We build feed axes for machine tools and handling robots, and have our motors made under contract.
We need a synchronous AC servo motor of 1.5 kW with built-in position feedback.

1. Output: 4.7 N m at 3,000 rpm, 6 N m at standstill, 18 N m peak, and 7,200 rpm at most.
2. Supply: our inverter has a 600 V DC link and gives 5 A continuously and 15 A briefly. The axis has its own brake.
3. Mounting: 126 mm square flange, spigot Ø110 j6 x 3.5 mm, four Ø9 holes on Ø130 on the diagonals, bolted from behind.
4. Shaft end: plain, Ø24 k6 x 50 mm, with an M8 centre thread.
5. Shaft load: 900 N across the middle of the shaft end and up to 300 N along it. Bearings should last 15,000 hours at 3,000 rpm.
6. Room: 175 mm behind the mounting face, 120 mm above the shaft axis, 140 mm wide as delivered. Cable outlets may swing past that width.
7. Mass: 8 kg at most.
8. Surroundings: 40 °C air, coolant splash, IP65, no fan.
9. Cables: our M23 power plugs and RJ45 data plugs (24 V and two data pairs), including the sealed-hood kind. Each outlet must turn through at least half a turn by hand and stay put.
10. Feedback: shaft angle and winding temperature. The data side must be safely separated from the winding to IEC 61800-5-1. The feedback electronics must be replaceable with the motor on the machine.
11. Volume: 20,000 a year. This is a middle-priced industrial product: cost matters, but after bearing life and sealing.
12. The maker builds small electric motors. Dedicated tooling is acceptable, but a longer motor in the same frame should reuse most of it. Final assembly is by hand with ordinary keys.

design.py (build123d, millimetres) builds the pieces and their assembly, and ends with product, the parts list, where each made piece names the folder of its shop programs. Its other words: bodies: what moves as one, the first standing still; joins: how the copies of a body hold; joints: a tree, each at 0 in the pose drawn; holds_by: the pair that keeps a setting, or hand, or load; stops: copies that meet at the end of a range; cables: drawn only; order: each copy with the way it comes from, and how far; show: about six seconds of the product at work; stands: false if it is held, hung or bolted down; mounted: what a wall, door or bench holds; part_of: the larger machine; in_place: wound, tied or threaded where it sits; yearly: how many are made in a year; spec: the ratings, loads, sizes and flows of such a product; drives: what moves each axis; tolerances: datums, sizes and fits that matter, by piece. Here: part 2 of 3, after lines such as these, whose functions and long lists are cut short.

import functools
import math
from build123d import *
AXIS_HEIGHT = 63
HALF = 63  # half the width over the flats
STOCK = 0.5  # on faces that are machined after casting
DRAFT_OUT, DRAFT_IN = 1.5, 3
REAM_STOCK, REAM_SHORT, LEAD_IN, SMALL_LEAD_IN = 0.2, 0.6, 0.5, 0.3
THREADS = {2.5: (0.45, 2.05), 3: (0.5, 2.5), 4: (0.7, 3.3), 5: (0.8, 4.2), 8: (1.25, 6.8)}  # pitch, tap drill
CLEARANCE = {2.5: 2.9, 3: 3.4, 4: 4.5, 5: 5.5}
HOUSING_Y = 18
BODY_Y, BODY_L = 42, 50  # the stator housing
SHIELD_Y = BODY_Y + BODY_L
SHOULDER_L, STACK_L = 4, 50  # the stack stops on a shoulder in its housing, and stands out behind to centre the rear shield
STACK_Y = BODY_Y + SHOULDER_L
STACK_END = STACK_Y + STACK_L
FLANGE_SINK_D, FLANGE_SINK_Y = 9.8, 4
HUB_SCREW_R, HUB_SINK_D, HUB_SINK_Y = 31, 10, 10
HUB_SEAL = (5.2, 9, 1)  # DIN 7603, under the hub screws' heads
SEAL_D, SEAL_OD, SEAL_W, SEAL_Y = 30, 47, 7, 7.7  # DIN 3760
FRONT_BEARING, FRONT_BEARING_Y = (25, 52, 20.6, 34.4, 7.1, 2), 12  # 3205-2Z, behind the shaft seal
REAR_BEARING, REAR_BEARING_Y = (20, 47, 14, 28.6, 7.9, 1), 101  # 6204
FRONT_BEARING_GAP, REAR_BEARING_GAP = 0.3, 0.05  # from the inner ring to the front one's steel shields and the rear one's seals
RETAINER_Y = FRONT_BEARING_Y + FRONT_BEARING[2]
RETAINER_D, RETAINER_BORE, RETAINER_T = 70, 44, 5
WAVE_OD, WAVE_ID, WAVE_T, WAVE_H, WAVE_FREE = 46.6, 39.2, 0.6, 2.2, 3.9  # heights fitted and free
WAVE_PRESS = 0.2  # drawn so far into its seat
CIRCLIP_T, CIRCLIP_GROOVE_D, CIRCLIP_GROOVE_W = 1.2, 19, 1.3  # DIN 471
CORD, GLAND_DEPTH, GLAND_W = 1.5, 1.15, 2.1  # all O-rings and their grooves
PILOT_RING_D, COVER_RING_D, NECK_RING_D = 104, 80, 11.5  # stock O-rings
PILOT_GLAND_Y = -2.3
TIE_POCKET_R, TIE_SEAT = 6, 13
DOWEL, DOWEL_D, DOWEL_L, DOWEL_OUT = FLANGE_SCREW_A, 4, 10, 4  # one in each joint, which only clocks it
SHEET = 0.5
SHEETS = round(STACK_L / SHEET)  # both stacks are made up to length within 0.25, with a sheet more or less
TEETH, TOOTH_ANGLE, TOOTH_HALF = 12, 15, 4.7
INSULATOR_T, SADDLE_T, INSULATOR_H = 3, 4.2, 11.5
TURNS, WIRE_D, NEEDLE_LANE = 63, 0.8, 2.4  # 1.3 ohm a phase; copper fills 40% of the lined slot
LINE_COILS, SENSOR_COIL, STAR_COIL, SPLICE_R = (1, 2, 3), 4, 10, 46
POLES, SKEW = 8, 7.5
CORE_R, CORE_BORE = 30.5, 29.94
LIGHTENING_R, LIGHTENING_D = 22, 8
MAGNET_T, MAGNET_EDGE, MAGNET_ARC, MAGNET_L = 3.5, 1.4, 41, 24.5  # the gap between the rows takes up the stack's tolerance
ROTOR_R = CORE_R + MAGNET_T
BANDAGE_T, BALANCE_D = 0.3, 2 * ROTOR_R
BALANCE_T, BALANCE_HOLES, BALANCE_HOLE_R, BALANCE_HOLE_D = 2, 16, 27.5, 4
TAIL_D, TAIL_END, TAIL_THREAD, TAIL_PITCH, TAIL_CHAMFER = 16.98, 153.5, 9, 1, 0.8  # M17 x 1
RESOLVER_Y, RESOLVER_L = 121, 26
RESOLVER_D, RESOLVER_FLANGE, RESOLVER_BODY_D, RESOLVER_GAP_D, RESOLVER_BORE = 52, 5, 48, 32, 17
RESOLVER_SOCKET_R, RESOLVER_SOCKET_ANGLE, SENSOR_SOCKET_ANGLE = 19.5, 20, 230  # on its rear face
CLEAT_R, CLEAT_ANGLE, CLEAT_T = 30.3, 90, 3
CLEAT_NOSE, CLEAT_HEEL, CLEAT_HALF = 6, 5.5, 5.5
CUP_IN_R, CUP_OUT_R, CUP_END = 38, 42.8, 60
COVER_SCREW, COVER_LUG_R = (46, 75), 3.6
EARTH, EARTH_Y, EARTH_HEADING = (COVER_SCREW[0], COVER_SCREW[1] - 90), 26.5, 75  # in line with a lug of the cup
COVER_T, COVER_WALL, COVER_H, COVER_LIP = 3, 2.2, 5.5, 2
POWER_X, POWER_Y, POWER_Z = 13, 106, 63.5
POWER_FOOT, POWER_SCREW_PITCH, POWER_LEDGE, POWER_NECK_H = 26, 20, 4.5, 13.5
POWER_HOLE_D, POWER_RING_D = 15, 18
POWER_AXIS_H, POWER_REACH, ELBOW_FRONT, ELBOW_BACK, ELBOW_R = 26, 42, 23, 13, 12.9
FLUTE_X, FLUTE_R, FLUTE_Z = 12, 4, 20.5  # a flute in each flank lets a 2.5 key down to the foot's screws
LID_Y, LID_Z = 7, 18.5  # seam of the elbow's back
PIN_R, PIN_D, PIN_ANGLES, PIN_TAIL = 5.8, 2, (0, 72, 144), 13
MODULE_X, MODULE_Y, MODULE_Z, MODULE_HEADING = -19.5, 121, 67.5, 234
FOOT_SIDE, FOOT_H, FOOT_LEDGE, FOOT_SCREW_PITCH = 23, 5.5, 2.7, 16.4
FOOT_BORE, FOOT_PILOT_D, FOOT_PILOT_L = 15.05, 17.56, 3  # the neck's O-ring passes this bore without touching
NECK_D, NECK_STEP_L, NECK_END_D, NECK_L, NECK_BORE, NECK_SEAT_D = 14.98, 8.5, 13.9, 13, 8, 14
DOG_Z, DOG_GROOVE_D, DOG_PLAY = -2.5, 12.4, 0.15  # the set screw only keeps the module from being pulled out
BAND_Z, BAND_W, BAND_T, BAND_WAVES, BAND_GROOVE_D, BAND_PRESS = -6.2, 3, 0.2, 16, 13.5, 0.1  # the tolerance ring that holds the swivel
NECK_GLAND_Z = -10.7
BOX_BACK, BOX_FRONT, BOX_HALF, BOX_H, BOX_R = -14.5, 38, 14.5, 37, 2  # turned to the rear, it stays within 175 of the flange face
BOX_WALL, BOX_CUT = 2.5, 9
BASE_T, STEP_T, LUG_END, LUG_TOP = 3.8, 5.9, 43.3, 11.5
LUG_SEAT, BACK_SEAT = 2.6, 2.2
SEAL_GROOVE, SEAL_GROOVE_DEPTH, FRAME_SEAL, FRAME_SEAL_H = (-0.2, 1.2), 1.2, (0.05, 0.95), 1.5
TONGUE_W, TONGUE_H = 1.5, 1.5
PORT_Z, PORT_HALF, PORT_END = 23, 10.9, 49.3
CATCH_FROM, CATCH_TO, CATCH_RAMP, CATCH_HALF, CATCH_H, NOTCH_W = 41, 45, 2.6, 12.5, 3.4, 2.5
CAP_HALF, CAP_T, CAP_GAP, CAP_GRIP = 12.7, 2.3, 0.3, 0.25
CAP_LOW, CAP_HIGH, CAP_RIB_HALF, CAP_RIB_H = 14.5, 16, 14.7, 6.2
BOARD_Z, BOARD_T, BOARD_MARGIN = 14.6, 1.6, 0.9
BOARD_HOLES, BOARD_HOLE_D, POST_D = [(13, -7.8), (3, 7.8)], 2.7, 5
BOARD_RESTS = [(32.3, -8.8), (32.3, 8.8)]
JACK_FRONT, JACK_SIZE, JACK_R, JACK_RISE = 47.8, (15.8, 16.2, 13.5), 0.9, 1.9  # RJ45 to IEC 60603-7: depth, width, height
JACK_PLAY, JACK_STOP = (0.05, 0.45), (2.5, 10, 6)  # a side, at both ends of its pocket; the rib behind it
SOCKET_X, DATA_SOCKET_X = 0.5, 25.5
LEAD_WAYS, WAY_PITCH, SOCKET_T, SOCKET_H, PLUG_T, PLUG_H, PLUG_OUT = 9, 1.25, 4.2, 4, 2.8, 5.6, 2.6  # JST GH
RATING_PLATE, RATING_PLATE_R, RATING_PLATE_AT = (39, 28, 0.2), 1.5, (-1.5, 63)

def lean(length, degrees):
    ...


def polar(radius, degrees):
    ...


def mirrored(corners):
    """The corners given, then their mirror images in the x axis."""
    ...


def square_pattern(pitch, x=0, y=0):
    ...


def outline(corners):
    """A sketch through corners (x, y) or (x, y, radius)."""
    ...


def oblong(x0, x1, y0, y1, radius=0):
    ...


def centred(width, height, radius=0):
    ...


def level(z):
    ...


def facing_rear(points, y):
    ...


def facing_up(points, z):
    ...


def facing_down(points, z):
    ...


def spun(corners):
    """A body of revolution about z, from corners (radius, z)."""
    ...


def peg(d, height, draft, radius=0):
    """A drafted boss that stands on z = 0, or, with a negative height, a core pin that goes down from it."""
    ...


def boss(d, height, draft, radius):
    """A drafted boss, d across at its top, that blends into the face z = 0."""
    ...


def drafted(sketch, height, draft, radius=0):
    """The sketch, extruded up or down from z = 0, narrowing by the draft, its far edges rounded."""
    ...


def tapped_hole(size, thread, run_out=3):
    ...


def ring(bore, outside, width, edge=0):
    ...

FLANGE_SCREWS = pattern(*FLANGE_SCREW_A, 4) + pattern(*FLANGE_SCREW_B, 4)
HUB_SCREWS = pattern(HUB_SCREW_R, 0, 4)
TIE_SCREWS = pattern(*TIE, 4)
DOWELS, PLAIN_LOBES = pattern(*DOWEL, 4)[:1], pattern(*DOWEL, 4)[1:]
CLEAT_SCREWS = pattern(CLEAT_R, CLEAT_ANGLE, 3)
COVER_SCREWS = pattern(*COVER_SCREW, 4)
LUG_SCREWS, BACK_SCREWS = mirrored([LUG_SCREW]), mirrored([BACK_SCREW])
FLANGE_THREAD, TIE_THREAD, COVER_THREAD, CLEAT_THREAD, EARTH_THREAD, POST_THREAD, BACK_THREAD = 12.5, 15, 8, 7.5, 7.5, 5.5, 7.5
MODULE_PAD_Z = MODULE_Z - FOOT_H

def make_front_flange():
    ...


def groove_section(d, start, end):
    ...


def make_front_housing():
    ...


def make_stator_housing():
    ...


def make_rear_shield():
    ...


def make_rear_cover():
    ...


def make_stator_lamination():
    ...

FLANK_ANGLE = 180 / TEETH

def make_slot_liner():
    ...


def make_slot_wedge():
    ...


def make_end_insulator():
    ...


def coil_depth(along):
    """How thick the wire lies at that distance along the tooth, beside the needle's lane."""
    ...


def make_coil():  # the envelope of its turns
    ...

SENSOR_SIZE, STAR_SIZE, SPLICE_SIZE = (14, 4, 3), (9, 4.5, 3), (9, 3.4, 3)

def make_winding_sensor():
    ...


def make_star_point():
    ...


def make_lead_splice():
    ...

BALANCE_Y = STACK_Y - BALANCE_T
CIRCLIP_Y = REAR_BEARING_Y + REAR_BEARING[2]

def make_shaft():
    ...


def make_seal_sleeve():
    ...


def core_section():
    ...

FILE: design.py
@functools.cache
def make_rotor_lamination():
    with BuildPart() as lamination:
        with BuildSketch():
            add(core_section())
            Circle(CORE_BORE / 2, mode=Mode.SUBTRACT)
            with PolarLocations(LIGHTENING_R, POLES):
                Circle(LIGHTENING_D / 2, mode=Mode.SUBTRACT)
        extrude(amount=SHEET)
    return lamination.part


@functools.cache
def make_magnet():  # crowned, for a sine-shaped field
    inner, outer = [[polar(r, side * MAGNET_ARC / 2) for side in (-1, 1)] for r in (CORE_R + 0.03, CORE_R + MAGNET_EDGE)]
    with BuildPart() as magnet:
        with BuildSketch():
            with BuildLine():
                ThreePointArc(inner[0], (CORE_R + 0.03, 0), inner[1])
                ThreePointArc(outer[0], (ROTOR_R, 0), outer[1])
                for a, b in zip(inner, outer):
                    Line(a, b)
            make_face()
        extrude(amount=MAGNET_L)
    return magnet.part


def make_balance_ring():
    with BuildPart() as balance:
        with BuildSketch():
            Circle(BALANCE_D / 2)
            Circle(CORE_BORE / 2, mode=Mode.SUBTRACT)
            with PolarLocations(BALANCE_HOLE_R, BALANCE_HOLES):
                Circle(BALANCE_HOLE_D / 2, mode=Mode.SUBTRACT)
        extrude(amount=BALANCE_T)
    return balance.part


def make_bandage():
    return ring(2 * ROTOR_R, 2 * (ROTOR_R + BANDAGE_T), STACK_L + 2 * BALANCE_T)


def make_bearing_plate():
    with BuildPart() as plate:
        add(ring(RETAINER_BORE, RETAINER_D, RETAINER_T))
        with facing_up(HUB_SCREWS, RETAINER_T):
            Hole(5 / 2)
    return plate.part


def cleat_corners():
    return mirrored([(-CLEAT_NOSE, CLEAT_HALF - 2, 1), (-2, CLEAT_HALF, 2), (CLEAT_HEEL, CLEAT_HALF, 2)])


def make_resolver_cleat():
    with BuildPart() as cleat:
        extrude(outline(cleat_corners()), CLEAT_T)
        Hole(CLEARANCE[4] / 2)
    return cleat.part


# ---------------------------------------------------------------- sensor module

def box_section(inset=0, front=BOX_FRONT):
    return oblong(BOX_BACK + inset, front - inset, inset - BOX_HALF, BOX_HALF - inset, BOX_R)


def room_corners(grow=0):
    """The room inside the module. Its rear corners are cut off for the screws."""
    half, back, cut = BOX_HALF - BOX_WALL + grow, BOX_BACK + BOX_WALL - grow, BOX_CUT + grow * (2 - math.sqrt(2))
    return mirrored([(BOX_FRONT - BOX_WALL + grow, half, 2.5 + grow), (back + cut, half, 3 + grow), (back, half - cut, 3 + grow)])


def room_band(inner, outer):
    with BuildSketch() as band:
        add(outline(room_corners(outer)))
        add(outline(room_corners(inner)), mode=Mode.SUBTRACT)
    return band.sketch


def port_section(half):
    """The port's D: round below, square above."""
    with BuildSketch() as section:
        add(outline([(-half, 0), (half, 0), (half, half, half - 7.5), (-half, half, half - 7.5)]))
        Circle(half)
    return section.sketch


def port_plane(x):
    return Plane((x, 0, PORT_Z), x_dir=(0, 1, 0), z_dir=(1, 0, 0))


@functools.cache
def module_foot_casting():
    with BuildPart() as casting:
        extrude(oblong(-FOOT_SIDE / 2, FOOT_SIDE / 2, -FOOT_SIDE / 2, FOOT_SIDE / 2, 3.3), FOOT_H, taper=2)
        corner = oblong(FOOT_SCREW_PITCH / 2 - 3.1, FOOT_SIDE, FOOT_SCREW_PITCH / 2 - 3.1, FOOT_SIDE, 3.1)
        with Locations(level(FOOT_H)), PolarLocations(0, 4):
            add(drafted(corner, FOOT_LEDGE - FOOT_H, DRAFT_IN), mode=Mode.SUBTRACT)
        with facing_up(square_pattern(FOOT_SCREW_PITCH), FOOT_LEDGE):
            add(peg(CLEARANCE[3] + 0.3, -FOOT_LEDGE, DRAFT_IN), mode=Mode.SUBTRACT)
        with facing_down([(0, 0)], 0):  # the pilot
            add(peg(FOOT_PILOT_D + 2 * STOCK, FOOT_PILOT_L, DRAFT_IN))
        with facing_up([(0, 0)], FOOT_H):
            add(peg(FOOT_BORE - 0.5, -FOOT_H - FOOT_PILOT_L, 3.3), mode=Mode.SUBTRACT)
    return casting.part


@functools.cache
def make_module_foot():
    pilot = FOOT_PILOT_D / 2
    with BuildPart() as foot:
        add(module_foot_casting())
        add(spun([(pilot, 0), (pilot + 1, 0), (pilot + 1, -FOOT_PILOT_L), (pilot - SMALL_LEAD_IN, -FOOT_PILOT_L), (pilot, SMALL_LEAD_IN - FOOT_PILOT_L)]),
            mode=Mode.SUBTRACT)
        with facing_up([(0, 0)], FOOT_H):
            CounterSinkHole(FOOT_BORE / 2, FOOT_BORE / 2 + LEAD_IN, FOOT_H + FOOT_PILOT_L, 90)
        with facing_rear([(0, FOOT_H + DOG_Z)], FOOT_SIDE / 2):  # for the set screw
            Hole(3 / 2, FOOT_SIDE / 4)
    return foot.part


@functools.cache
def module_base_casting():
    less = lean(BASE_T, DRAFT_IN)
    with BuildPart() as casting:
        loft([box_section(less, LUG_END), level(BASE_T) * box_section(0, LUG_END)], ruled=True)
        loft([level(z) * outline(mirrored([(LUG_END - inset, BOX_HALF - inset, BOX_R), (BOX_FRONT + 0.2 + inset, BOX_HALF - inset)]))
              for z, inset in ((BASE_T, 0), (STEP_T, 0.1))], ruled=True)
        # seal groove, and the tongue that locates the housing
        extrude(level(BASE_T) * room_band(*SEAL_GROOVE), -SEAL_GROOVE_DEPTH, mode=Mode.SUBTRACT)
        extrude(level(BASE_T - SEAL_GROOVE_DEPTH) * outline(room_corners(SEAL_GROOVE[0])), SEAL_GROOVE_DEPTH + TONGUE_H, taper=DRAFT_IN)
        add(level(BASE_T + TONGUE_H) * drafted(outline(room_corners(SEAL_GROOVE[0] - TONGUE_W)), -SEAL_GROOVE_DEPTH - TONGUE_H, 2 * DRAFT_IN),
            mode=Mode.SUBTRACT)
        # posts for the board, and the hollow neck
        floor = BASE_T - SEAL_GROOVE_DEPTH
        with facing_up(BOARD_HOLES, floor):
            add(peg(POST_D + 2 * lean(BOARD_Z - floor, 2), BOARD_Z - floor, 2))
        with facing_up(BOARD_RESTS, floor):
            add(peg(3.4, BOARD_Z - floor, 2))
        with facing_down([(0, 0)], 0):
            add(boss(NECK_D + 0.4, NECK_L, DRAFT_OUT, 0.6))
        add(spun([(0, floor), (NECK_BORE / 2 + 1.2, floor), (NECK_BORE / 2 + 0.3, floor - 1), (NECK_BORE / 2 - 0.3, -NECK_L), (0, -NECK_L)]),
            mode=Mode.SUBTRACT)
        # screw seats, open to the ends
        for x, y in LUG_SCREWS:
            loft([level(z) * oblong(x - half, LUG_END + 4, y - half, y + half, half - 0.1) for z, half in ((0, 2.75), (LUG_SEAT, 2.6))], ruled=True,
                 mode=Mode.SUBTRACT)
        for x, y in BACK_SCREWS:
            corner = oblong(x - 12, x + 2.8, *sorted((y + math.copysign(12, y), y - math.copysign(2.8, y))), 2.8)
            add(drafted(corner, BACK_SEAT, DRAFT_IN), mode=Mode.SUBTRACT)
    return casting.part


# floor diameter, middle and width: for the set screw, the tolerance ring and the O-ring
NECK_GROOVES = [(DOG_GROOVE_D, DOG_Z, GLAND_W), (BAND_GROOVE_D, BAND_Z, BAND_W + 0.2), (NECK_SEAT_D - 2 * GLAND_DEPTH, NECK_GLAND_Z, GLAND_W)]


@functools.cache
def make_module_base():
    neck, end = NECK_D / 2, NECK_END_D / 2
    with BuildPart() as base:
        add(module_base_casting())
        # the stepped neck and its grooves
        add(spun([(neck, -NECK_STEP_L), (neck, 0), (neck + 2, 0), (neck + 2, -NECK_L), (end - LEAD_IN, -NECK_L), (end, LEAD_IN - NECK_L),
                  (end, -NECK_STEP_L)]), mode=Mode.SUBTRACT)
        for d, middle, width in NECK_GROOVES:
            revolve(Plane.XZ * groove_section(d, middle - width / 2, middle + width / 2), Axis.Z, mode=Mode.SUBTRACT)
        with facing_down(LUG_SCREWS + BACK_SCREWS, 0):
            Hole(CLEARANCE[2.5] / 2)
        with facing_up(BOARD_HOLES, BOARD_Z):
            add(tapped_hole(2.5, POST_THREAD), mode=Mode.SUBTRACT)
    return base.part


def module_room():
    ceiling = BOX_H - BOX_WALL
    with BuildPart() as room:
        loft([level(BASE_T) * outline(room_corners()), level(ceiling) * outline(room_corners(-lean(ceiling - BASE_T, 1.7)))], ruled=True)
        fillet(room.faces().sort_by(Axis.Z)[-1].edges(), 0.8)
    return room.part


JACK_BACK, JACK_Z, NOTCH_HALF = JACK_FRONT - JACK_SIZE[0], PORT_Z + JACK_RISE, PORT_HALF + 0.15


def jack_section(play=0):
    return Pos(0, JACK_RISE) * centred(JACK_SIZE[1] + 2 * play, JACK_SIZE[2] + 2 * play, JACK_R + play)


@functools.cache
def module_housing_casting():
    less = lean(BOX_H - BASE_T, 1)
    with BuildPart() as casting:
        loft([level(BASE_T) * box_section(), level(BOX_H) * box_section(less)], ruled=True)
        chamfer(casting.faces().sort_by(Axis.Z)[-1].edges(), 0.7)
        # the lug, scooped for the cap
        loft([Plane.YZ.offset(x) * oblong(inset - BOX_HALF, BOX_HALF - inset, STEP_T, LUG_TOP + 0.3 - inset, 0.6)
              for x, inset in ((BOX_FRONT - BOX_WALL, 0.15), (LUG_END, 0.4))], ruled=True)
        add(port_plane(LUG_END) * peg(2 * CAP_HALF + 1, BOX_FRONT - LUG_END, DRAFT_IN), mode=Mode.SUBTRACT)
        # port collar with a rib on each side, and the pocket and the stop for the socket
        start = BOX_FRONT - 1
        loft([port_plane(start) * port_section(PORT_HALF + 0.15), port_plane(PORT_END) * port_section(PORT_HALF - 0.15)], ruled=True)
        loft([port_plane(x) * centred(2 * half, height, 0.4)
              for x, half, height in ((start, CATCH_HALF + 0.15, CATCH_H + 0.3), (CATCH_TO - CATCH_RAMP, CATCH_HALF, CATCH_H),
                                      (CATCH_TO, PORT_HALF - 0.3, CATCH_H - 0.2))], ruled=True)
        loft([port_plane(x) * jack_section(play) for x, play in zip((BOX_FRONT - BOX_WALL - 1.5, PORT_END), JACK_PLAY)], ruled=True, mode=Mode.SUBTRACT)
        add(module_room(), mode=Mode.SUBTRACT)
        thick, wide, high = JACK_STOP
        ceiling = BOX_H - BOX_WALL
        face = JACK_BACK + lean(ceiling - JACK_Z - JACK_SIZE[2] / 2, DRAFT_IN)
        add(level(ceiling) * drafted(oblong(face - thick, face, -wide / 2, wide / 2, 0.8), -high, DRAFT_IN))
    return casting.part


@functools.cache
def make_module_housing():
    with BuildPart() as housing:
        add(module_housing_casting())
        with facing_down(BACK_SCREWS, BASE_T):
            add(tapped_hole(2.5, BACK_THREAD), mode=Mode.SUBTRACT)
        with facing_down(LUG_SCREWS, STEP_T):
            Hole(2.5 / 2, LUG_TOP - STEP_T + 0.5)
        # a notch in each rib leaves the catch
        with BuildSketch(port_plane(CATCH_FROM)), PolarLocations(NOTCH_HALF, 2):
            Rectangle(CATCH_H, 2 * CATCH_H, align=(Align.MIN, Align.CENTER))
        extrude(amount=-NOTCH_W, mode=Mode.SUBTRACT)
    return housing.part


def make_module_seal():
    with BuildPart() as seal:
        extrude(room_band(*FRAME_SEAL), FRAME_SEAL_H)
    return seal.part


CAP_DEPTH = PORT_END - BOX_FRONT - CAP_GAP


@functools.cache
def make_port_cap():
    """Its skirt stands on z = 0; y is up."""
    shoulder = CAP_HIGH - 3
    with BuildPart() as cap:
        with BuildSketch(level(CAP_DEPTH)):
            add(outline([(-CAP_HALF, CAP_HALF - CAP_LOW), (CAP_HALF, CAP_HALF - CAP_LOW), (CAP_HALF, shoulder, 1),
                         (CAP_HALF - 1.5, CAP_HIGH - 0.8, 1), (0, CAP_HIGH, 20), (1.5 - CAP_HALF, CAP_HIGH - 0.8, 1), (-CAP_HALF, shoulder, 1)]))
            with Locations((0, CAP_HALF - CAP_LOW)):
                Circle(CAP_HALF)
            RectangleRounded(2 * CAP_RIB_HALF, CAP_RIB_H, 0.6)
        extrude(amount=CAP_T)
        loft([port_section(CAP_HALF - 0.2), level(CAP_DEPTH) * port_section(CAP_HALF)], ruled=True)
        add(level(CAP_DEPTH) * drafted(centred(2 * CAP_RIB_HALF, CAP_RIB_H, 0.6), -CAP_DEPTH, 1))
        loft([port_section(PORT_HALF + 0.12 - CAP_GRIP), level(CAP_DEPTH) * port_section(PORT_HALF - 0.15 - CAP_GRIP)], ruled=True,
             mode=Mode.SUBTRACT)
        add(drafted(centred(2 * CATCH_HALF + 0.6, CATCH_H + 0.6, 0.5), CAP_DEPTH, 1), mode=Mode.SUBTRACT)  # room for the catches
        with BuildSketch(level(CAP_DEPTH + CAP_T)):
            RectangleRounded(1.8, 7, 0.4)
        extrude(amount=-0.8, mode=Mode.SUBTRACT)
    return cap.part


def board_corners():
    return room_corners(-BOARD_MARGIN)


def make_interface_board():
    with BuildPart() as board:
        extrude(outline(board_corners()), BOARD_T)
        with facing_up(BOARD_HOLES, BOARD_T):
            Hole(BOARD_HOLE_D / 2)
    return board.part


def make_rating_plate():
    with BuildPart() as plate:
        with BuildSketch():
            RectangleRounded(*RATING_PLATE[:2], RATING_PLATE_R)
        extrude(amount=RATING_PLATE[2])
    return plate.part


# ---------------------------------------------------------------- bought parts

def make_connector_foot():
    half, top = POWER_FOOT / 2, POWER_NECK_H - 2.9
    with BuildPart() as foot:
        extrude(oblong(-half, half, -half, half, 2.8), POWER_NECK_H)
        add(spun([(0, 0), (POWER_FOOT, 0), (POWER_FOOT, POWER_LEDGE), (15.5, POWER_LEDGE), (half - 0.1, top), (12, top + 0.6), (12, POWER_NECK_H),
                  (0, POWER_NECK_H)]), mode=Mode.INTERSECT)
        with facing_up(square_pattern(POWER_SCREW_PITCH), POWER_NECK_H):
            CounterBoreHole(CLEARANCE[3] / 2, 3.1, POWER_NECK_H - POWER_LEDGE)
        add(spun([(0, 0), (POWER_HOLE_D / 2, 0), (POWER_HOLE_D / 2, POWER_LEDGE), (9.5, POWER_LEDGE), (9.5, POWER_NECK_H), (0, POWER_NECK_H)]),
            mode=Mode.SUBTRACT)
        add(ring(POWER_RING_D + CORD - GLAND_W, POWER_RING_D + CORD + GLAND_W, GLAND_DEPTH), mode=Mode.SUBTRACT)
    return foot.part


def connector_plane(reach):
    """Across the connector's mouth, that far from its swivel."""
    return Plane((0, -reach, POWER_AXIS_H), x_dir=(1, 0, 0), z_dir=(0, -1, 0))

def make_connector_elbow():
    with BuildPart() as elbow:
        with BuildSketch(connector_plane(ELBOW_FRONT)):
            Circle(ELBOW_R)
        extrude(amount=-ELBOW_FRONT - ELBOW_BACK)
        loft([connector_plane(reach) * outline([(-10.5, 7), (10.5, 7), (5, top, 2), (-5, top, 2)])
              for reach, top in ((ELBOW_FRONT, 13.1), (-ELBOW_BACK, 15.5))], ruled=True)
        extrude(oblong(-ELBOW_R - 0.2, ELBOW_R + 0.2, -ELBOW_FRONT - 14, ELBOW_BACK, 11), 2 * POWER_AXIS_H, mode=Mode.INTERSECT)
        add(spun([(0, POWER_LEDGE), (9.47, POWER_LEDGE), (9.47, POWER_NECK_H), (12, POWER_NECK_H), (12.4, POWER_NECK_H + 0.4),
                  (12.4, POWER_AXIS_H + 3), (0, POWER_AXIS_H + 3)]))
        slope = outline([(ELBOW_BACK + 1, POWER_AXIS_H + 6), (ELBOW_BACK + 1, POWER_AXIS_H + 16), (ELBOW_BACK - 4, POWER_AXIS_H + 16)])
        extrude(Plane.YZ * slope, 15, both=True, mode=Mode.SUBTRACT)
        with Locations((0, 4, POWER_AXIS_H + 14.7)):
            Cylinder(3.5, 1.2)
        with Locations((0, 0, FLUTE_Z)), PolarLocations(FLUTE_X + FLUTE_R, 2):
            Cylinder(FLUTE_R, POWER_AXIS_H, align=(Align.CENTER, Align.CENTER, Align.MIN), mode=Mode.SUBTRACT)
        with Locations((0, LID_Y, LID_Z)), GridLocations(2 * ELBOW_R, 0, 2, 1):
            Box(4, 0.4, 2 * (POWER_AXIS_H - LID_Z), align=(Align.CENTER, Align.CENTER, Align.MIN), mode=Mode.SUBTRACT)
        add(spun([(0, 0), (POWER_HOLE_D / 2, 0), (POWER_HOLE_D / 2, POWER_NECK_H), (9.5, POWER_NECK_H + 3), (9.5, POWER_AXIS_H), (0, POWER_AXIS_H)]),
            mode=Mode.SUBTRACT)
        with BuildSketch(connector_plane(ELBOW_FRONT)):
            Circle(9.8)
        extrude(amount=-ELBOW_FRONT - 5, mode=Mode.SUBTRACT)
    return elbow.part


def make_connector_barrel():
    """From the elbow's face outward: collar, groove, M23 x 1 thread with three lanes for a quick-lock plug, and nose."""
    mouth, nose, thread = POWER_REACH - ELBOW_FRONT, 10.7, 7
    with BuildPart() as barrel:
        add(spun([(9.8, 0), (12.1, 0), (12.1, 4.6), (11.5, 5.2), (11.5, 5.8), (nose, 5.8), (nose, thread - 0.4), (11.5, thread), (11.5, 12.4), (nose, 13.2),
                  (nose, mouth, 0.5), (9.8, mouth)]))
        with BuildSketch(level(thread - 0.5)):
            with PolarLocations(nose, 3):
                Rectangle(4, 7)
            Circle(nose + 0.1, mode=Mode.SUBTRACT)
        extrude(amount=mouth, mode=Mode.SUBTRACT)
    return barrel.part


PIN_PLACES = [(0, 0), *[polar(PIN_R, a) for a in PIN_ANGLES]]  # earth, U, V, W
INSERT_BACK = PIN_TAIL + 3


def make_connector_insert():
    length = POWER_REACH - 0.3 - INSERT_BACK
    with BuildPart() as insert:
        add(spun([(0, 0), (9.8, 0), (9.8, length), (8.8, length), (8.8, length - 14), (0, length - 14)]))
        with Locations((0, 0, length - 7.5)), PolarLocations(8.6, 2, -5):
            Box(1.2, 5, 13)
        with facing_up(PIN_PLACES, 0):
            Hole(PIN_D / 2)
    return insert.part


def make_connector_pin():
    length = POWER_REACH - 1 - PIN_TAIL
    return spun([(0, 0), (PIN_D / 2, 0), (PIN_D / 2, length, 0.8), (0, length)])


def ball_track(size, play=0):
    bore, outside, width, _, ball, rows = size
    with BuildPart() as track:
        with Locations(*[(0, 0, width / 2 + (k - (rows - 1) / 2) * (ball + 1)) for k in range(rows)]):
            Torus((bore + outside) / 4, ball / 2 + play)
    return track.part


def make_bearing_inner_ring(size):
    with BuildPart() as inner:
        add(ring(size[0], size[3], size[2], 0.6))
        add(ball_track(size, 0.03), mode=Mode.SUBTRACT)
    return inner.part


def make_bearing_outer_ring(size, gap):
    r, w = size[3] / 2 + gap, size[2]
    land = (size[0] + size[1] - size[3]) / 2
    with BuildPart() as outer:
        add(ring(2 * land, size[1], w, 0.6))
        add(ball_track(size))
        for z in (0.7, w - 1.7):
            add(spun([(r, z), (land + 0.5, z), (land + 0.5, z + 1), (r, z + 1)]))
    return outer.part


def make_shaft_seal():
    r, h, w = SEAL_D / 2, (SEAL_OD - SEAL_D) / 2, SEAL_W
    case = [(0.93, 0), (1, 0.1), (1, 0.9), (0.93, 1), (0.76, 1), (0.72, 0.95), (0.72, 0.28)]
    lip = [(0.3, 0.28), (0.25, 0.42), (0.3, 0.56), (0.3, 0.76), (0.36, 0.8), (0.36, 0.88), (0.3, 0.95), (0.23, 0.95), (0, 0.72), (0.205, 0.28),
           (0.22, 0)]
    with BuildPart() as seal:
        with BuildSketch(Plane.XZ):
            add(outline([*[(r + a * h, b * w) for a, b in case], *[(r + a * w, b * w) for a, b in lip]]))
            with Locations((r + 0.34 * w, 0.66 * w)):
                Circle(0.07 * w)  # garter spring
        revolve(axis=Axis.Z)
    return seal.part


def make_wave_spring():
    wave = (WAVE_H + WAVE_PRESS - WAVE_T) / 2
    rims = [Edge.make_spline([(*polar(d / 2, a), wave + polar(wave, 3 * a)[0]) for a in range(0, 360, 10)], periodic=True)
            for d in (WAVE_ID, WAVE_OD)]
    with BuildPart() as spring:
        extrude(Face.make_surface_from_curves(*rims), amount=WAVE_T, dir=(0, 0, 1))
    return spring.part


def make_circlip():
    inner, lug, band, gap, wide = CIRCLIP_GROOVE_D / 2, 4, 2.6, 3.6, 4
    with BuildPart() as circlip:
        with BuildSketch():
            with Locations((0, 0.2 * band)):
                Circle(inner + 0.8 * band)
            with Locations((0, -0.6 * inner)):
                Rectangle(gap + 2 * wide, inner + lug, align=(Align.CENTER, Align.MAX))
            Circle(inner + lug, mode=Mode.INTERSECT)
            Circle(inner, mode=Mode.SUBTRACT)
            Rectangle(gap, inner + 2 * lug, align=(Align.CENTER, Align.MAX), mode=Mode.SUBTRACT)
            with Locations(*[polar(inner + lug / 2, a) for a in (251, 289)]):
                Circle(1, mode=Mode.SUBTRACT)
        extrude(amount=CIRCLIP_T)
    return circlip.part


def resolver_socket(angle):
    """The foot of a socket on the resolver's rear face. Its mouth looks away from the shaft."""
    return Rot(0, 0, -angle) * Plane((RESOLVER_SOCKET_R - SOCKET_H / 2, 0, RESOLVER_L + SOCKET_T / 2), x_dir=(0, 1, 0), z_dir=(1, 0, 0)).location


def make_resolver_stator():
    bore, flange, body = RESOLVER_GAP_D / 2 + 0.3, RESOLVER_D / 2, RESOLVER_BODY_D / 2
    with BuildPart() as stator:
        add(spun([(bore, 0), (flange - 0.4, 0), (flange, 0.4), (flange, RESOLVER_FLANGE), (body, RESOLVER_FLANGE), (body, RESOLVER_L, 1),
                  (bore, RESOLVER_L)]))
        for angle, ways in ((RESOLVER_SOCKET_ANGLE, LEAD_WAYS), (SENSOR_SOCKET_ANGLE, 2)):
            add(resolver_socket(angle) * make_lead_socket(ways))
    return stator.part


def make_resolver_rotor():
    return ring(RESOLVER_BORE, RESOLVER_GAP_D, RESOLVER_L, 0.3)


LOCK_NUT = (17, 24, 5)  # M17 x 1: thread, across flats, width


def make_lock_nut():
    bore, flats, width = LOCK_NUT
    with BuildPart() as nut:
        extrude(recess_section("hexagon", flats), width)
        add(spun([(bore / 2, 0), (0.6 * flats, 0), (0.6 * flats, width - 1.4), (0.49 * flats, width), (bore / 2, width)]), mode=Mode.INTERSECT)
    return nut.part


SIGNAL_LEAD_D = 4
POWER_BUSH, NECK_SLEEVE = (12.5, POWER_HOLE_D + 0.5, 9), (SIGNAL_LEAD_D, NECK_BORE + 0.5, NECK_L)  # bore, outside, length


def make_tolerance_ring():
    """A split band whose waves are drawn a little into the foot's bore."""
    low, high, pitch = BAND_GROOVE_D / 2, FOOT_BORE / 2 + BAND_PRESS - BAND_T, 355 / BAND_WAVES
    path = [(r, pitch * (k + share)) for k in range(BAND_WAVES) for r, share in ((low, 0), (low, 0.1), (high, 0.45), (high, 0.55), (low, 0.9))]
    with BuildPart() as band:
        extrude(outline([*[polar(r, a) for r, a in path], *[polar(r + BAND_T, a) for r, a in path[::-1]]]), BAND_W / 2, both=True)
    return band.part


def make_o_ring(bore):
    with BuildPart() as o_ring:
        Torus((bore + CORD) / 2, CORD / 2)
    return o_ring.part


LUG_T, LUG_L, LUG_TUBE = 1.6, 14, 4.2  # earth terminal
EARTH_WASHER = (4.1, 7.6, 0.9)  # DIN 127 B


def make_earth_terminal():
    with BuildPart() as terminal:
        with BuildSketch():
            Circle(4)
            add(outline(mirrored([(0, 4), (4, 4), (8, LUG_TUBE / 2)])))
            Circle(4.3 / 2, mode=Mode.SUBTRACT)
        extrude(amount=LUG_T)
        with BuildSketch(Plane.YZ.offset(LUG_L)), Locations((0, LUG_TUBE / 2 + 0.1)):
            Circle(LUG_TUBE / 2)
            Circle(1.3, mode=Mode.SUBTRACT)
        extrude(amount=-7)
    return terminal.part


HEADS = {  # head diameter, height, edge radius; recess and its size
    ("cap", 2.5): (4.5, 2.5, 0.25, "hexagon", 2), ("cap", 3): (5.5, 3, 0.3, "hexagon", 2.5), ("cap", 4): (7, 4, 0.4, "hexagon", 3),
    ("cap", 5): (8.5, 5, 0.5, "hexagon", 4),
    ("low", 5): (8.5, 3.5, 0.4, "hexagon", 4), ("pan", 2.5): (5, 2.1, 1, "six-lobe", 2.4), ("pan", 3): (5.6, 2.4, 1.2, "six-lobe", 2.8),
    ("cheese", 5): (8.5, 3.65, 0.7, "six-lobe", 4.5)}


def recess_section(kind, size):
    with BuildSketch() as section:
        if kind == "hexagon":
            RegularPolygon(size / 2, 6, major_radius=False)
        else:
            with BuildLine():
                for a in range(0, 360, 60):
                    ThreePointArc(polar(0.44 * size, a - 11), polar(0.5 * size, a), polar(0.44 * size, a + 11))
                    ThreePointArc(polar(0.44 * size, a + 11), polar(0.36 * size, a + 30), polar(0.44 * size, a + 49))
            make_face()
    return section.sketch


def make_screw(head, d, length):
    wide, high, edge, kind, size = HEADS[head, d]
    tip = 0.12 * d
    with BuildPart() as screw:
        add(spun([(0, -length), (d / 2 - tip, -length), (d / 2, tip - length), (d / 2, 0), (wide / 2, 0), (wide / 2, high, edge), (0, high)]))
        extrude(level(high) * recess_section(kind, size), 0.55 * high, dir=(0, 0, -1), mode=Mode.SUBTRACT)
    return screw.part


SET_SCREW_L, DOG_D, DOG_L = 6, 2, 1.5  # ISO 4028


def make_set_screw(d, length):
    with BuildPart() as screw:
        add(spun([(0, -length), (DOG_D / 2, -length), (DOG_D / 2, DOG_L - length), (d / 2, DOG_L - length), (d / 2, 0), (0, 0)]))
        extrude(recess_section("hexagon", d / 2), 2, dir=(0, 0, -1), mode=Mode.SUBTRACT)
    return screw.part


def make_data_socket():
    """RJ45, shielded and potted. Its back is at z = 0 and its mouth looks up; y is the module's up, from the port's middle."""
    depth, _, height = JACK_SIZE
    with BuildPart() as socket:
        extrude(jack_section(), depth)
        mouth = outline([(-5.95, 1.6), (5.95, 1.6), (5.95, 8.5), (3.1, 8.5), (3.1, 10.2), (2, 10.2), (2, 11.8), (-2, 11.8), (-2, 10.2), (-3.1, 10.2),
                         (-3.1, 8.5), (-5.95, 8.5)])
        extrude(Pos(0, JACK_RISE - height / 2, depth) * mouth, 2.5 - depth, mode=Mode.SUBTRACT)
    return socket.part


def make_lead_plug(ways=LEAD_WAYS):
    with BuildPart() as plug:
        extrude(centred(WAY_PITCH * ways + 0.6, PLUG_T), PLUG_H)
        extrude(oblong(-1.2, 1.2, 0, PLUG_T / 2 + 0.3), PLUG_H)  # key
        extrude(Plane.YZ * outline([(0, 0.4), (PLUG_T / 2 + 0.3, 0.4), (PLUG_T / 2 + 0.7, 1.6), (0, 1.6)]), 1, both=True)  # latch
    return plug.part


def make_sensor_plug():
    return make_lead_plug(2)


PLUG_SEAT = SOCKET_H + PLUG_OUT - PLUG_H


def make_lead_socket(ways=LEAD_WAYS):
    with BuildPart() as socket:
        extrude(centred(WAY_PITCH * ways + 3.2, SOCKET_T), SOCKET_H)
        add(Pos(0, 0, PLUG_SEAT) * make_lead_plug(ways), mode=Mode.SUBTRACT)
    return socket.part


def make_spring_washer():
    bore, outside, thick = EARTH_WASHER
    with BuildPart() as washer:
        add(ring(bore, outside, thick))
        with Locations(Location((outside / 2, 0, thick / 2), (30, 0, 0))):
            Box(outside / 2, 0.3, 4 * thick, mode=Mode.SUBTRACT)
    return washer.part


def make_dowel():
    r = DOWEL_D / 2
    return spun([(0, 0), (r - 0.5, 0), (r, 0.5), (r, DOWEL_L - 0.5), (r - 0.5, DOWEL_L), (0, DOWEL_L)])


# ---------------------------------------------------------------- places

def station(y):
    return Pos(0, y, AXIS_HEIGHT)


def forward(y, at=(0, 0), angle=0):
    """A piece's z points to the shaft end."""
    return Pos(at[0], y, AXIS_HEIGHT + at[1]) * Rot(90, 0, 0) * Rot(0, 0, angle)


def rearward(y, at=(0, 0), angle=0):
    """A piece's z points to the rear."""
    return forward(y, at, angle) * Rot(180, 0, 0)


def tooth_angle(k):
    return TOOTH_ANGLE + 360 / TEETH * k


def on_coil(k):
    """On a coil's rear end, which slopes; x runs round the shaft, toward the coil before."""
    return (rearward(STACK_END + SADDLE_T + coil_depth(SPLICE_R), polar(SPLICE_R, tooth_angle(k)), tooth_angle(k)) * Rot(0, -FLANK_ANGLE, 0)
            * Rot(0, 0, 90))


POWER = Pos(POWER_X, POWER_Y, AXIS_HEIGHT + POWER_Z)
FOOT = Pos(MODULE_X, MODULE_Y, AXIS_HEIGHT + MODULE_PAD_Z)
MODULE = Pos(MODULE_X, MODULE_Y, AXIS_HEIGHT + MODULE_Z) * Rot(0, 0, MODULE_HEADING)
UPSIDE_DOWN = Rot(180, 0, 0)
COVER_Y = SHIELD_Y + CUP_END
CLEAT_Y = RESOLVER_Y + RESOLVER_FLANGE
RESOLVER_END = RESOLVER_Y + RESOLVER_L
BOARD_SOCKETS = [MODULE * Pos(SOCKET_X, 0, BOARD_Z) * UPSIDE_DOWN, MODULE * Pos(DATA_SOCKET_X, 0, BOARD_Z + BOARD_T) * Rot(0, 0, 90)]
RESOLVER_SOCKET, SENSOR_SOCKET = [rearward(RESOLVER_Y) * resolver_socket(angle) for angle in (RESOLVER_SOCKET_ANGLE, SENSOR_SOCKET_ANGLE)]
TIE_WASHER = (5.3, 10, 1)  # ISO 7089


def row_angle(k, per_row):
    return SKEW / 2 * (1 if k < per_row else -1)


if __name__ == "__main__":
    stator_lamination, rotor_lamination, magnet, coil = make_stator_lamination(), make_rotor_lamination(), make_magnet(), make_coil()
    liner, wedge, insulator, balance_ring, cleat = make_slot_liner(), make_slot_wedge(), make_end_insulator(), make_balance_ring(), make_resolver_cleat()
    flange_screw, hub_screw, tie_screw, tie_washer = make_screw("cheese", 5, 25), make_screw("low", 5, 30), make_screw("cap", 5, 75), ring(*TIE_WASHER)
    small_screw, connector_screw, module_screw, board_screw = make_screw("pan", 3, 8), make_screw("cap", 3, 8), make_screw("pan", 2.5, 8), make_screw("pan", 2.5, 6)
    short_screw, foot_screw, hub_seal, dowel, pin = make_screw("cap", 4, 8), make_screw("pan", 3, 6), ring(*HUB_SEAL), make_dowel(), make_connector_pin()
    splice, lead_socket, lead_plug = make_lead_splice(), make_lead_socket(), make_lead_plug()
    assembly = Compound(children=[
        station(SHIELD_Y) * make_rear_shield(),  # Rear shield-1
        station(BODY_Y) * make_stator_housing(),  # Stator housing-1
        station(HOUSING_Y) * make_front_housing(),  # Front housing-1
        station(0) * make_front_flange(),  # Front flange-1
        rearward(COVER_Y, angle=COVER_SCREW[1] - 45) * make_rear_cover(),  # Rear cover-1
        *[forward(STACK_END - SHEET * k) * stator_lamination for k in range(SHEETS)],  # Stator lamination
        *[forward(STACK_END + INSULATOR_T, angle=360 / TEETH * k) * liner for k in range(TEETH)],  # Slot liner
        *[forward(STACK_END + INSULATOR_H, angle=360 / TEETH * k) * wedge for k in range(TEETH)],  # Slot wedge
        forward(STACK_Y) * insulator,  # End insulator-1
        rearward(STACK_END) * insulator,  # End insulator-2
        *[forward(STACK_Y + STACK_L / 2, angle=tooth_angle(k)) * coil for k in range(TEETH)],  # Coil
        on_coil(SENSOR_COIL) * make_winding_sensor(),  # Winding sensor-1
        on_coil(STAR_COIL) * make_star_point(),  # Star point-1
        *[on_coil(k) * splice for k in LINE_COILS],  # Lead splice
        *[place * dowel for at in DOWELS for place in (rearward(BODY_Y - DOWEL_OUT, at), forward(SHIELD_Y + DOWEL_OUT, at))],  # Dowel
        *[forward(HOUSING_Y + TIE_SEAT, at) * tie_washer for at in TIE_SCREWS],  # Tie washer
        *[forward(HOUSING_Y + TIE_SEAT - TIE_WASHER[2], at) * tie_screw for at in TIE_SCREWS],  # Tie screw
        *[forward(FLANGE_SINK_Y, at) * flange_screw for at in FLANGE_SCREWS],  # Flange screw
        *[forward(HUB_SINK_Y, at) * hub_seal for at in HUB_SCREWS],  # Hub screw seal
        *[forward(HUB_SINK_Y - HUB_SEAL[2], at) * hub_screw for at in HUB_SCREWS],  # Hub screw
        forward(HOUSING_Y + PILOT_GLAND_Y) * make_o_ring(PILOT_RING_D),  # Flange O-ring-1
        forward(SEAL_Y) * make_shaft_seal(),  # Shaft seal-1
        rearward(RETAINER_Y) * make_bearing_plate(),  # Bearing plate-1
        rearward(FRONT_BEARING_Y) * make_bearing_outer_ring(FRONT_BEARING, FRONT_BEARING_GAP),  # Front bearing outer ring-1
        rearward(FRONT_BEARING_Y) * make_bearing_inner_ring(FRONT_BEARING),  # Front bearing inner ring-1
        rearward(REAR_BEARING_Y) * make_bearing_outer_ring(REAR_BEARING, REAR_BEARING_GAP),  # Rear bearing outer ring-1
        rearward(REAR_BEARING_Y) * make_bearing_inner_ring(REAR_BEARING),  # Rear bearing inner ring-1
        rearward(CIRCLIP_Y) * make_wave_spring(),  # Wave spring-1
        rearward(CIRCLIP_Y) * make_circlip(),  # Circlip-1
        station(0) * make_shaft(),  # Shaft-1
        rearward(0) * make_seal_sleeve(),  # Seal sleeve-1
        *[rearward(y) * balance_ring for y in (BALANCE_Y, STACK_END)],  # Balance ring
        *[rearward(STACK_Y + SHEET * k, angle=row_angle(k, SHEETS / 2)) * rotor_lamination for k in range(SHEETS)],  # Rotor lamination
        *[rearward(STACK_Y + (k >= POLES) * (STACK_L - MAGNET_L), angle=row_angle(k, POLES) + 360 / POLES * k) * magnet for k in range(2 * POLES)],  # Magnet
        rearward(BALANCE_Y) * make_bandage(),  # Bandage-1
        rearward(RESOLVER_Y) * make_resolver_rotor(),  # Resolver rotor-1
        rearward(RESOLVER_Y) * make_resolver_stator(),  # Resolver stator-1
        rearward(RESOLVER_END) * make_lock_nut(),  # Resolver nut-1
        *[rearward(CLEAT_Y, at, CLEAT_ANGLE + 120 * k) * cleat for k, at in enumerate(CLEAT_SCREWS)],  # Resolver cleat
        *[rearward(CLEAT_Y + CLEAT_T, at) * short_screw for at in CLEAT_SCREWS],  # Cleat screw
        SENSOR_SOCKET * Pos(0, 0, PLUG_SEAT) * make_sensor_plug(),  # Sensor plug-1
        rearward(COVER_Y + GLAND_DEPTH / 2) * make_o_ring(COVER_RING_D),  # Cover O-ring-1
        *[rearward(COVER_Y + COVER_T, at) * small_screw for at in COVER_SCREWS],  # Cover screw
        forward(SHIELD_Y + EARTH_Y, polar(*EARTH), EARTH_HEADING) * make_earth_terminal(),  # Earth terminal-1
        forward(SHIELD_Y + EARTH_Y - LUG_T, polar(*EARTH)) * make_spring_washer(),  # Earth washer-1
        forward(SHIELD_Y + EARTH_Y - LUG_T - EARTH_WASHER[2], polar(*EARTH)) * short_screw,  # Earth screw-1
        POWER * UPSIDE_DOWN * ring(*POWER_BUSH, 0.3),  # Power lead bush-1
        POWER * make_connector_foot(),  # Power connector foot-1
        POWER * make_connector_elbow(),  # Power connector elbow-1
        POWER * connector_plane(ELBOW_FRONT).location * make_connector_barrel(),  # Power connector barrel-1
        POWER * connector_plane(INSERT_BACK).location * make_connector_insert(),  # Power connector insert-1
        *[POWER * connector_plane(PIN_TAIL).location * Pos(*at) * pin for at in PIN_PLACES],  # Power connector pin
        POWER * Pos(0, 0, GLAND_DEPTH / 2) * make_o_ring(POWER_RING_D),  # Connector O-ring-1
        *[POWER * Pos(*at, POWER_LEDGE) * connector_screw for at in square_pattern(POWER_SCREW_PITCH)],  # Connector screw
        FOOT * make_module_foot(),  # Module foot-1
        *[FOOT * Pos(*at, FOOT_LEDGE) * foot_screw for at in square_pattern(FOOT_SCREW_PITCH)],  # Foot screw
        FOOT * Pos(0, DOG_GROOVE_D / 2 + DOG_PLAY + SET_SCREW_L, FOOT_H + DOG_Z) * Rot(-90, 0, 0) * make_set_screw(3, SET_SCREW_L),  # Neck set screw-1
        MODULE * make_module_base(),  # Module base-1
        MODULE * Pos(0, 0, -NECK_L) * ring(*NECK_SLEEVE),  # Neck bush-1
        MODULE * Pos(0, 0, BAND_Z) * make_tolerance_ring(),  # Tolerance ring-1
        MODULE * Pos(0, 0, NECK_GLAND_Z) * make_o_ring(NECK_RING_D),  # Neck O-ring-1
        MODULE * Pos(0, 0, BASE_T - SEAL_GROOVE_DEPTH) * make_module_seal(),  # Module seal-1
        MODULE * Pos(0, 0, BOARD_Z) * make_interface_board(),  # Interface board-1
        MODULE * port_plane(JACK_BACK).location * make_data_socket(),  # Data socket-1
        *[place * lead_socket for place in BOARD_SOCKETS],  # Lead socket
        *[place * Pos(0, 0, PLUG_SEAT) * lead_plug for place in (*BOARD_SOCKETS, RESOLVER_SOCKET)],  # Lead plug
        *[MODULE * Pos(*at, BOARD_Z + BOARD_T) * board_screw for at in BOARD_HOLES],  # Board screw
        MODULE * make_module_housing(),  # Module housing-1
        *[MODULE * Pos(*at, z) * UPSIDE_DOWN * module_screw for points, z in ((LUG_SCREWS, LUG_SEAT), (BACK_SCREWS, BACK_SEAT)) for at in points],  # Module screw
        MODULE * port_plane(BOX_FRONT + CAP_GAP).location * make_port_cap(),  # Port cap-1
        Pos(*RATING_PLATE_AT, AXIS_HEIGHT + HALF) * make_rating_plate(),  # Rating plate-1
    ])


# ---------------------------------------------------------------- product

FRONT, REAR, UP, DOWN = [0, -1, 0], [0, 1, 0], [0, 0, 1], [0, 0, -1]
PAINT = "#4a4c50 paint"


def copies(name, count):
    return [f"{name}-{k + 1}" for k in range(count)]


def put(names, way, travel):
    return {"put": [names] if isinstance(names, str) else names, "from": way, "travel": travel}


def point(place, x=0, y=0, z=0):
    return [round(v, 2) for v in (place * Pos(x, y, z)).position]


def about_shaft(radius, angle, y):
    return point(forward(y, polar(radius, angle)))


def outward(angle):
    x, z = polar(1, angle)
    return [round(x, 4), 0, round(z, 4)]


def made(folder, material, finish, **more):
    return {"folder": folder, "material": material, "finish": finish, **more}


def bought(name, material, finish, grams, **more):
    return {"bought": name, "material": material, "finish": finish, "grams": grams, **more}


def screw(name, d, length, grams, finish="zinc steel"):
    return bought(name, "steel", finish, grams, threads=[{"male": True, "d": d, "pitch": THREADS[d][0], "from": [0, 0, 0], "to": [0, 0, -length]}])


def o_ring(bore):
    return {"bought": f"ORING {bore}x{CORD}", "material": "rubber FKM", "finish": "black rubber"}


# Wiring. Every third coil belongs to one phase; four lie in series, and the last three meet in the star point.
# Jumpers and star leads run in glass-fibre sleeves, each in a lane of its own, and are laced down before the resin.
JUMPER_Y, JUMPER_D, JUMPER_RADII, STAR_RADII, COIL_END_ANGLE = STACK_END + 14.5, 1.6, (39.4, 41.2, 43), (45.5, 47.5), 5
LOOP_YS, WIDE_LOOP, NARROW_LOOP, LOOP_END = (SHIELD_Y + 22, SHIELD_Y + 25), (34, 52), (37, 49), 58
EARTH_LOOP_Y, CUP_LOOP_R = SHIELD_Y + 28, 32
PLUG_TOP = SOCKET_H + PLUG_OUT


def round_shaft(radius, angle, y, way):
    """A point of a cable that runs round the shaft, one way or the other."""
    return ["frame", about_shaft(radius, angle, y), outward(angle + 90 * way)]


def arc(radius, first, last, y, last_y=None):
    steps, rise = max(round(abs(last - first) / 16), 1), (last_y or y) - y
    return [round_shaft(radius, first + (last - first) * i / steps, y + rise * i / steps, math.copysign(1, last - first)) for i in range(steps + 1)]


def coil_end(k, radius, side):
    return about_shaft(radius, tooth_angle(k) + side * COIL_END_ANGLE, STACK_END + SADDLE_T + coil_depth(radius))


def sleeved_wire(*through):
    return {"d": JUMPER_D, "finish": "beige plastic", "through": list(through)}


def sleeve_end(k, size, way, side=0):
    """Where a lead leaves the sleeve that lies on coil k, one way or the other round the shaft."""
    return ["frame", point(on_coil(k), -way * size[0] / 2, side, size[2] / 2), outward(tooth_angle(k) + 90 * way)]


def jumper(k):
    """From coil k, in an arc behind the next two, to the next coil of its phase."""
    radius, start, end = JUMPER_RADII[(k - 1) % 3], tooth_angle(k) + COIL_END_ANGLE, tooth_angle(k + 3) - COIL_END_ANGLE
    return sleeved_wire(["frame", coil_end(k, radius, 1), REAR], *arc(radius, start + 8, end - 8, JUMPER_Y), ["frame", coil_end(k + 3, radius, -1), FRONT])


def star_lead(k):
    """From coil k back to the star point, which lies on the end of its own coil's wire."""
    radius = STAR_RADII[k - STAR_COIL - 1]
    _, end, _ = sleeve_end(STAR_COIL, STAR_SIZE, 1, SPLICE_R + 0.5 - radius)
    return sleeved_wire(["frame", coil_end(k, radius, 1), REAR], *arc(radius, tooth_angle(k) - 2, tooth_angle(STAR_COIL) + 16, JUMPER_Y),
                        ["frame", end, outward(tooth_angle(STAR_COIL) - 90)])


def service_loop(radii, y, first, turn):
    """Away from the connector on the inner radius, and back on the outer: slack to draw a contact out of the elbow and crimp it."""
    inner, outer = radii
    middle = (inner + outer) / 2
    tip = turn - math.degrees((outer - inner) / 2 / middle)
    return [*arc(inner, first, turn, y), ["frame", about_shaft(middle, tip, y), outward(tip)], *arc(outer, turn, LOOP_END, y)]


def connector_lead(finish, start, pin, riser):
    """Up through the pad and round the elbow to a pin's tail."""
    x, z = PIN_PLACES[pin]
    return {"d": 1.9, "finish": finish, "through": [*start, ["frame", point(POWER, *riser, -POWER_BUSH[2] + 1), UP],
                                                    ["power connector", point(POWER, *riser, POWER_NECK_H), UP],
                                                    ["power connector", point(POWER, x, -PIN_TAIL, POWER_AXIS_H + z), FRONT]]}


def in_module(x, z, way, rise=0):
    return ["sensor module", point(MODULE, x, 0, z), [round(way * v, 4) for v in polar(1, MODULE_HEADING)] + [rise]]


EARTH_PLACE = forward(SHIELD_Y + EARTH_Y, polar(*EARTH), EARTH_HEADING)
CONNECTOR = "M23 angled swivelling power receptacle, 630 V 30 A, IP67"
RESOLVER = "hollow-shaft resolver size 21, 8 poles, up to 7 V at 10 kHz, ratio 0.5, with a 9-way socket and a 2-way inlet for the winding sensor"
FRONT_BEARING_NAME = ("double-row angular contact ball bearing 3205-2Z, 25 x 52 x 20.6, non-contact steel shields, greased for life, 22 kN, "
                      "limiting speed 9000 rpm or more")
STATOR_SHEETS, ROTOR_SHEETS, MAGNETS = copies("Stator lamination", SHEETS), copies("Rotor lamination", SHEETS), copies("Magnet", 2 * POLES)
BONDED_SHEETS = STATOR_SHEETS[round((STACK_END - SHIELD_Y + 1) / SHEET):-round(2.5 / SHEET)]
LINERS, WEDGES, COILS = copies("Slot liner", TEETH), copies("Slot wedge", TEETH), copies("Coil", TEETH)
SPLICES = copies("Lead splice", len(LINE_COILS))
CONNECTOR_HEAD = ["Power connector elbow-1", "Power connector barrel-1", "Power connector insert-1", *copies("Power connector pin", len(PIN_PLACES))]
PORT_WAY = [round(v, 4) for v in (*polar(1, MODULE_HEADING), 0)]

product = {
    "name": "Synchronous AC servo motor 1.5 kW with resolver and sensor module",
    "yearly": 20000,
    "pieces": {
        "Rear shield": made("rear_shield", "aluminium A380", PAINT),
        "Stator housing": made("stator_housing", "aluminium 6063-T6", PAINT),
        "Front housing": made("front_housing", "aluminium A380", PAINT),
        # its rim is painted like the body, its face is bright, and its recess is bare as cast
        "Front flange": made("front_flange", "aluminium A380", "aluminium", inside="#77767a paint"),
        "Rear cover": made("rear_cover", "aluminium A380", PAINT),
        "Stator lamination": made("stator_lamination", "electrical steel M400-50A", "steel"),
        "Slot liner": made("slot_liner", "PET", "white plastic"),  # film between two fleeces, class 155 once impregnated
        "Slot wedge": made("slot_wedge", "PPS-GF40", "brown plastic"),
        "End insulator": made("end_insulator", "PPS-GF40", "black plastic"),
        # only the wire is bought; the maker winds it with a needle, and laces the jumpers down
        "Coil": bought(f"enamelled copper winding wire {WIRE_D}, grade 2, class 200, {TURNS} turns wound in place", "copper", "copper", 44),
        # two separate layers on the element and on each lead keep the winding's voltage from the board
        "Winding sensor": bought("Pt1000 winding temperature sensor with reinforced insulation to IEC 61800-5-1, class 180: two polyimide sleeves "
                                 "in a closed glass-fibre braid, double PTFE leads, tested at 4 kV", "glass fibre", "white plastic", 0.4),
        "Sensor plug": bought("JST GH plug GHR-02V-S, keyed and latched", "PBT", "white plastic", 0.1),
        "Star point": bought("crimp splice 2.5 mm2 in a glass-fibre sleeve", "copper", "beige plastic", 0.8),
        "Lead splice": bought("crimp splice 1.5 mm2 in a glass-fibre sleeve", "copper", "beige plastic", 0.5),
        "Dowel": {"bought": f"ISO2338 {DOWEL_D}x{DOWEL_L}"},
        "Tie washer": {"bought": "ISO7089 M5", "finish": PAINT},
        "Tie screw": {"bought": "ISO4762 M5x75", "finish": PAINT},
        "Flange screw": screw("ISO14580 M5x25 six-lobe cheese head screw, 8.8, with thread lock", 5, 25, 4.8),
        "Hub screw": screw("DIN6912 M5x30 low socket head screw, 8.8, with thread lock", 5, 30, 5.3),  # 3 N m
        "Hub screw seal": bought("flat sealing ring DIN 7603 5 x 9 x 1, soft aluminium, for M5", "aluminium", "aluminium", 0.1),
        "Flange O-ring": o_ring(PILOT_RING_D),
        "Shaft seal": bought("rotary shaft seal 30 x 47 x 7, type A, FKM", "rubber FKM", "black rubber", 16),
        "Bearing plate": made("bearing_plate", "structural steel S355", "zinc steel"),
        "Front bearing outer ring": bought(FRONT_BEARING_NAME, "bearing steel", "steel", 126),
        "Front bearing inner ring": bought(FRONT_BEARING_NAME, "bearing steel", "steel", 54),
        "Rear bearing outer ring": bought("BEARING 6204", "bearing steel", "steel", 76),
        "Rear bearing inner ring": bought("BEARING 6204", "bearing steel", "steel", 30),
        "Wave spring": bought(f"wave spring washer for bearing 6204, {WAVE_OD} x {WAVE_ID} x {WAVE_T}, {WAVE_FREE} free, 90 N at {WAVE_H}",
                              "spring steel", "bright steel", 2.3, flexible=True),
        "Circlip": bought("shaft circlip DIN 471 20 x 1.2, groove 19 x 1.3", "spring steel", "blackened spring steel", 1.3),
        "Shaft": made("shaft", "steel C45", "bright steel"),
        "Seal sleeve": made("seal_sleeve", "bearing steel 100Cr6", "bright steel"),
        "Balance ring": made("balance_ring", "stainless steel 304", "stainless steel"),
        "Rotor lamination": made("rotor_lamination", "electrical steel M400-50A", "steel"),
        "Magnet": bought("sintered NdFeB arc magnet N40UH, 22 x 24.5 x 3.5", "neodymium iron boron", "nickel", 11.6),
        "Bandage": bought("glass-fibre banding tape with epoxy resin, wound in place", "glass fibre", "beige plastic", 6.5),
        "Resolver rotor": bought(RESOLVER, "laminated steel and copper", "steel", 80),
        "Resolver stator": bought(RESOLVER, "laminated steel and copper in aluminium", "aluminium", 140),
        "Resolver nut": bought("hexagon nut M17 x 1, 24 across flats, 5 thick, turned to drawing, with thread lock", "steel", "steel", 11,
                               threads=[{"male": False, "d": LOCK_NUT[0], "pitch": TAIL_PITCH, "from": [0, 0, 0], "to": [0, 0, LOCK_NUT[2]]}]),
        "Power lead bush": bought("insulating sleeve 12.5 x 1.5, cut to length", "silicone", "red rubber", 0.7),
        "Neck bush": bought("sealing sleeve 4 x 8.5, cut to length", "silicone", "red rubber", 0.6),  # squeezed on the lead, it shuts the neck
        "Tolerance ring": bought(f"tolerance ring 15 x {BAND_W}, wave spring band for a grooved shaft, 2 N m slip torque", "stainless spring steel 301",
                                 "stainless steel", 0.2, flexible=True),
        "Resolver cleat": made("resolver_cleat", "structural steel S355", "zinc steel"),
        "Cleat screw": screw("M4x8 socket cap screw to ISO 4762, with thread lock", 4, 8, 1.7, "blackened steel"),  # 0.8 N m
        "Cover O-ring": o_ring(COVER_RING_D),
        "Cover screw": screw("ISO14583 M3x8 six-lobe pan head screw, with thread lock", 3, 8, 0.8, PAINT),

        "Earth terminal": bought("bare ring terminal 1 to 2.5 mm2, M4", "copper, tinned", "tin", 1.2),
        "Earth washer": bought("spring lock washer M4, DIN 127 B, 4.1 x 7.6 x 0.9", "zinc steel", "zinc steel", 0.2),
        "Earth screw": {"bought": "ISO4762 M4x8"},
        "Power connector foot": bought(CONNECTOR, "zinc", PAINT, 26),
        "Power connector elbow": bought(CONNECTOR, "zinc", PAINT, 72),
        "Power connector barrel": bought(CONNECTOR, "zinc", "nickel", 14),
        "Power connector insert": bought(CONNECTOR, "PA6-GF30 V0", "#7a1c14 plastic", 6),
        "Power connector pin": bought(CONNECTOR, "brass", "gold", 0.7),
        "Connector O-ring": o_ring(POWER_RING_D),
        "Connector screw": screw("M3x8 socket cap screw to ISO 4762, with thread lock", 3, 8, 0.8, PAINT),
        "Module foot": made("module_foot", "aluminium A380", PAINT),
        "Foot screw": screw("ISO14583 M3x6 six-lobe pan head screw, with thread lock", 3, 6, 0.7, PAINT),
        "Neck set screw": screw("dog-point set screw ISO4028 M3x6, with thread lock", 3, SET_SCREW_L - DOG_L, 0.2, "blackened steel"),
        "Module base": made("module_base", "aluminium A380", PAINT),
        "Neck O-ring": o_ring(NECK_RING_D),
        "Module seal": made("module_seal", "rubber FKM", "black rubber"),
        "Interface board": made("interface_board", "FR4", "green"),  # the motor warms it: its parts are 125 C grades, its plugs 105 C
        "Data socket": bought("shielded RJ45 socket insert, potted to IP67, for up to 105 C, with a flat lead; 24 V and two data pairs", "PBT and brass",
                              "nickel", 5),
        "Lead socket": bought("JST GH socket BM09B-GHS-TBT, 9 pins", "PA6", "beige plastic", 0.3),
        "Lead plug": bought("JST GH plug GHR-09V-S, keyed and latched", "PBT", "white plastic", 0.2),
        "Board screw": screw("ISO14583 M2.5x6 six-lobe pan head screw, with thread lock", 2.5, 6, 0.5),
        "Module housing": made("module_housing", "aluminium A380", PAINT),
        "Module screw": screw("ISO14583 M2.5x8 six-lobe pan head screw, with thread lock", 2.5, 8, 0.6),
        "Port cap": made("port_cap", "TPE", "#45464a plastic"),
        "Rating plate": made("rating_plate", "PET", "#d0d2d4 plastic"),
    },
    "bodies": {
        "frame": ["Rear shield-1"],
        "rotor": ["Shaft-1", "Seal sleeve-1", *copies("Balance ring", 2), *ROTOR_SHEETS, *MAGNETS, "Bandage-1", "Front bearing inner ring-1",
                  "Rear bearing inner ring-1", "Circlip-1", "Resolver rotor-1", "Resolver nut-1"],
        "power connector": CONNECTOR_HEAD,
        "sensor module": ["Module base-1", "Neck bush-1", "Tolerance ring-1", "Neck O-ring-1", "Module seal-1", "Interface board-1", "Data socket-1",
                          *copies("Lead socket", 2), *copies("Lead plug", 2), *copies("Board screw", 2), "Module housing-1",
                          *copies("Module screw", 4), "Port cap-1"],
    },
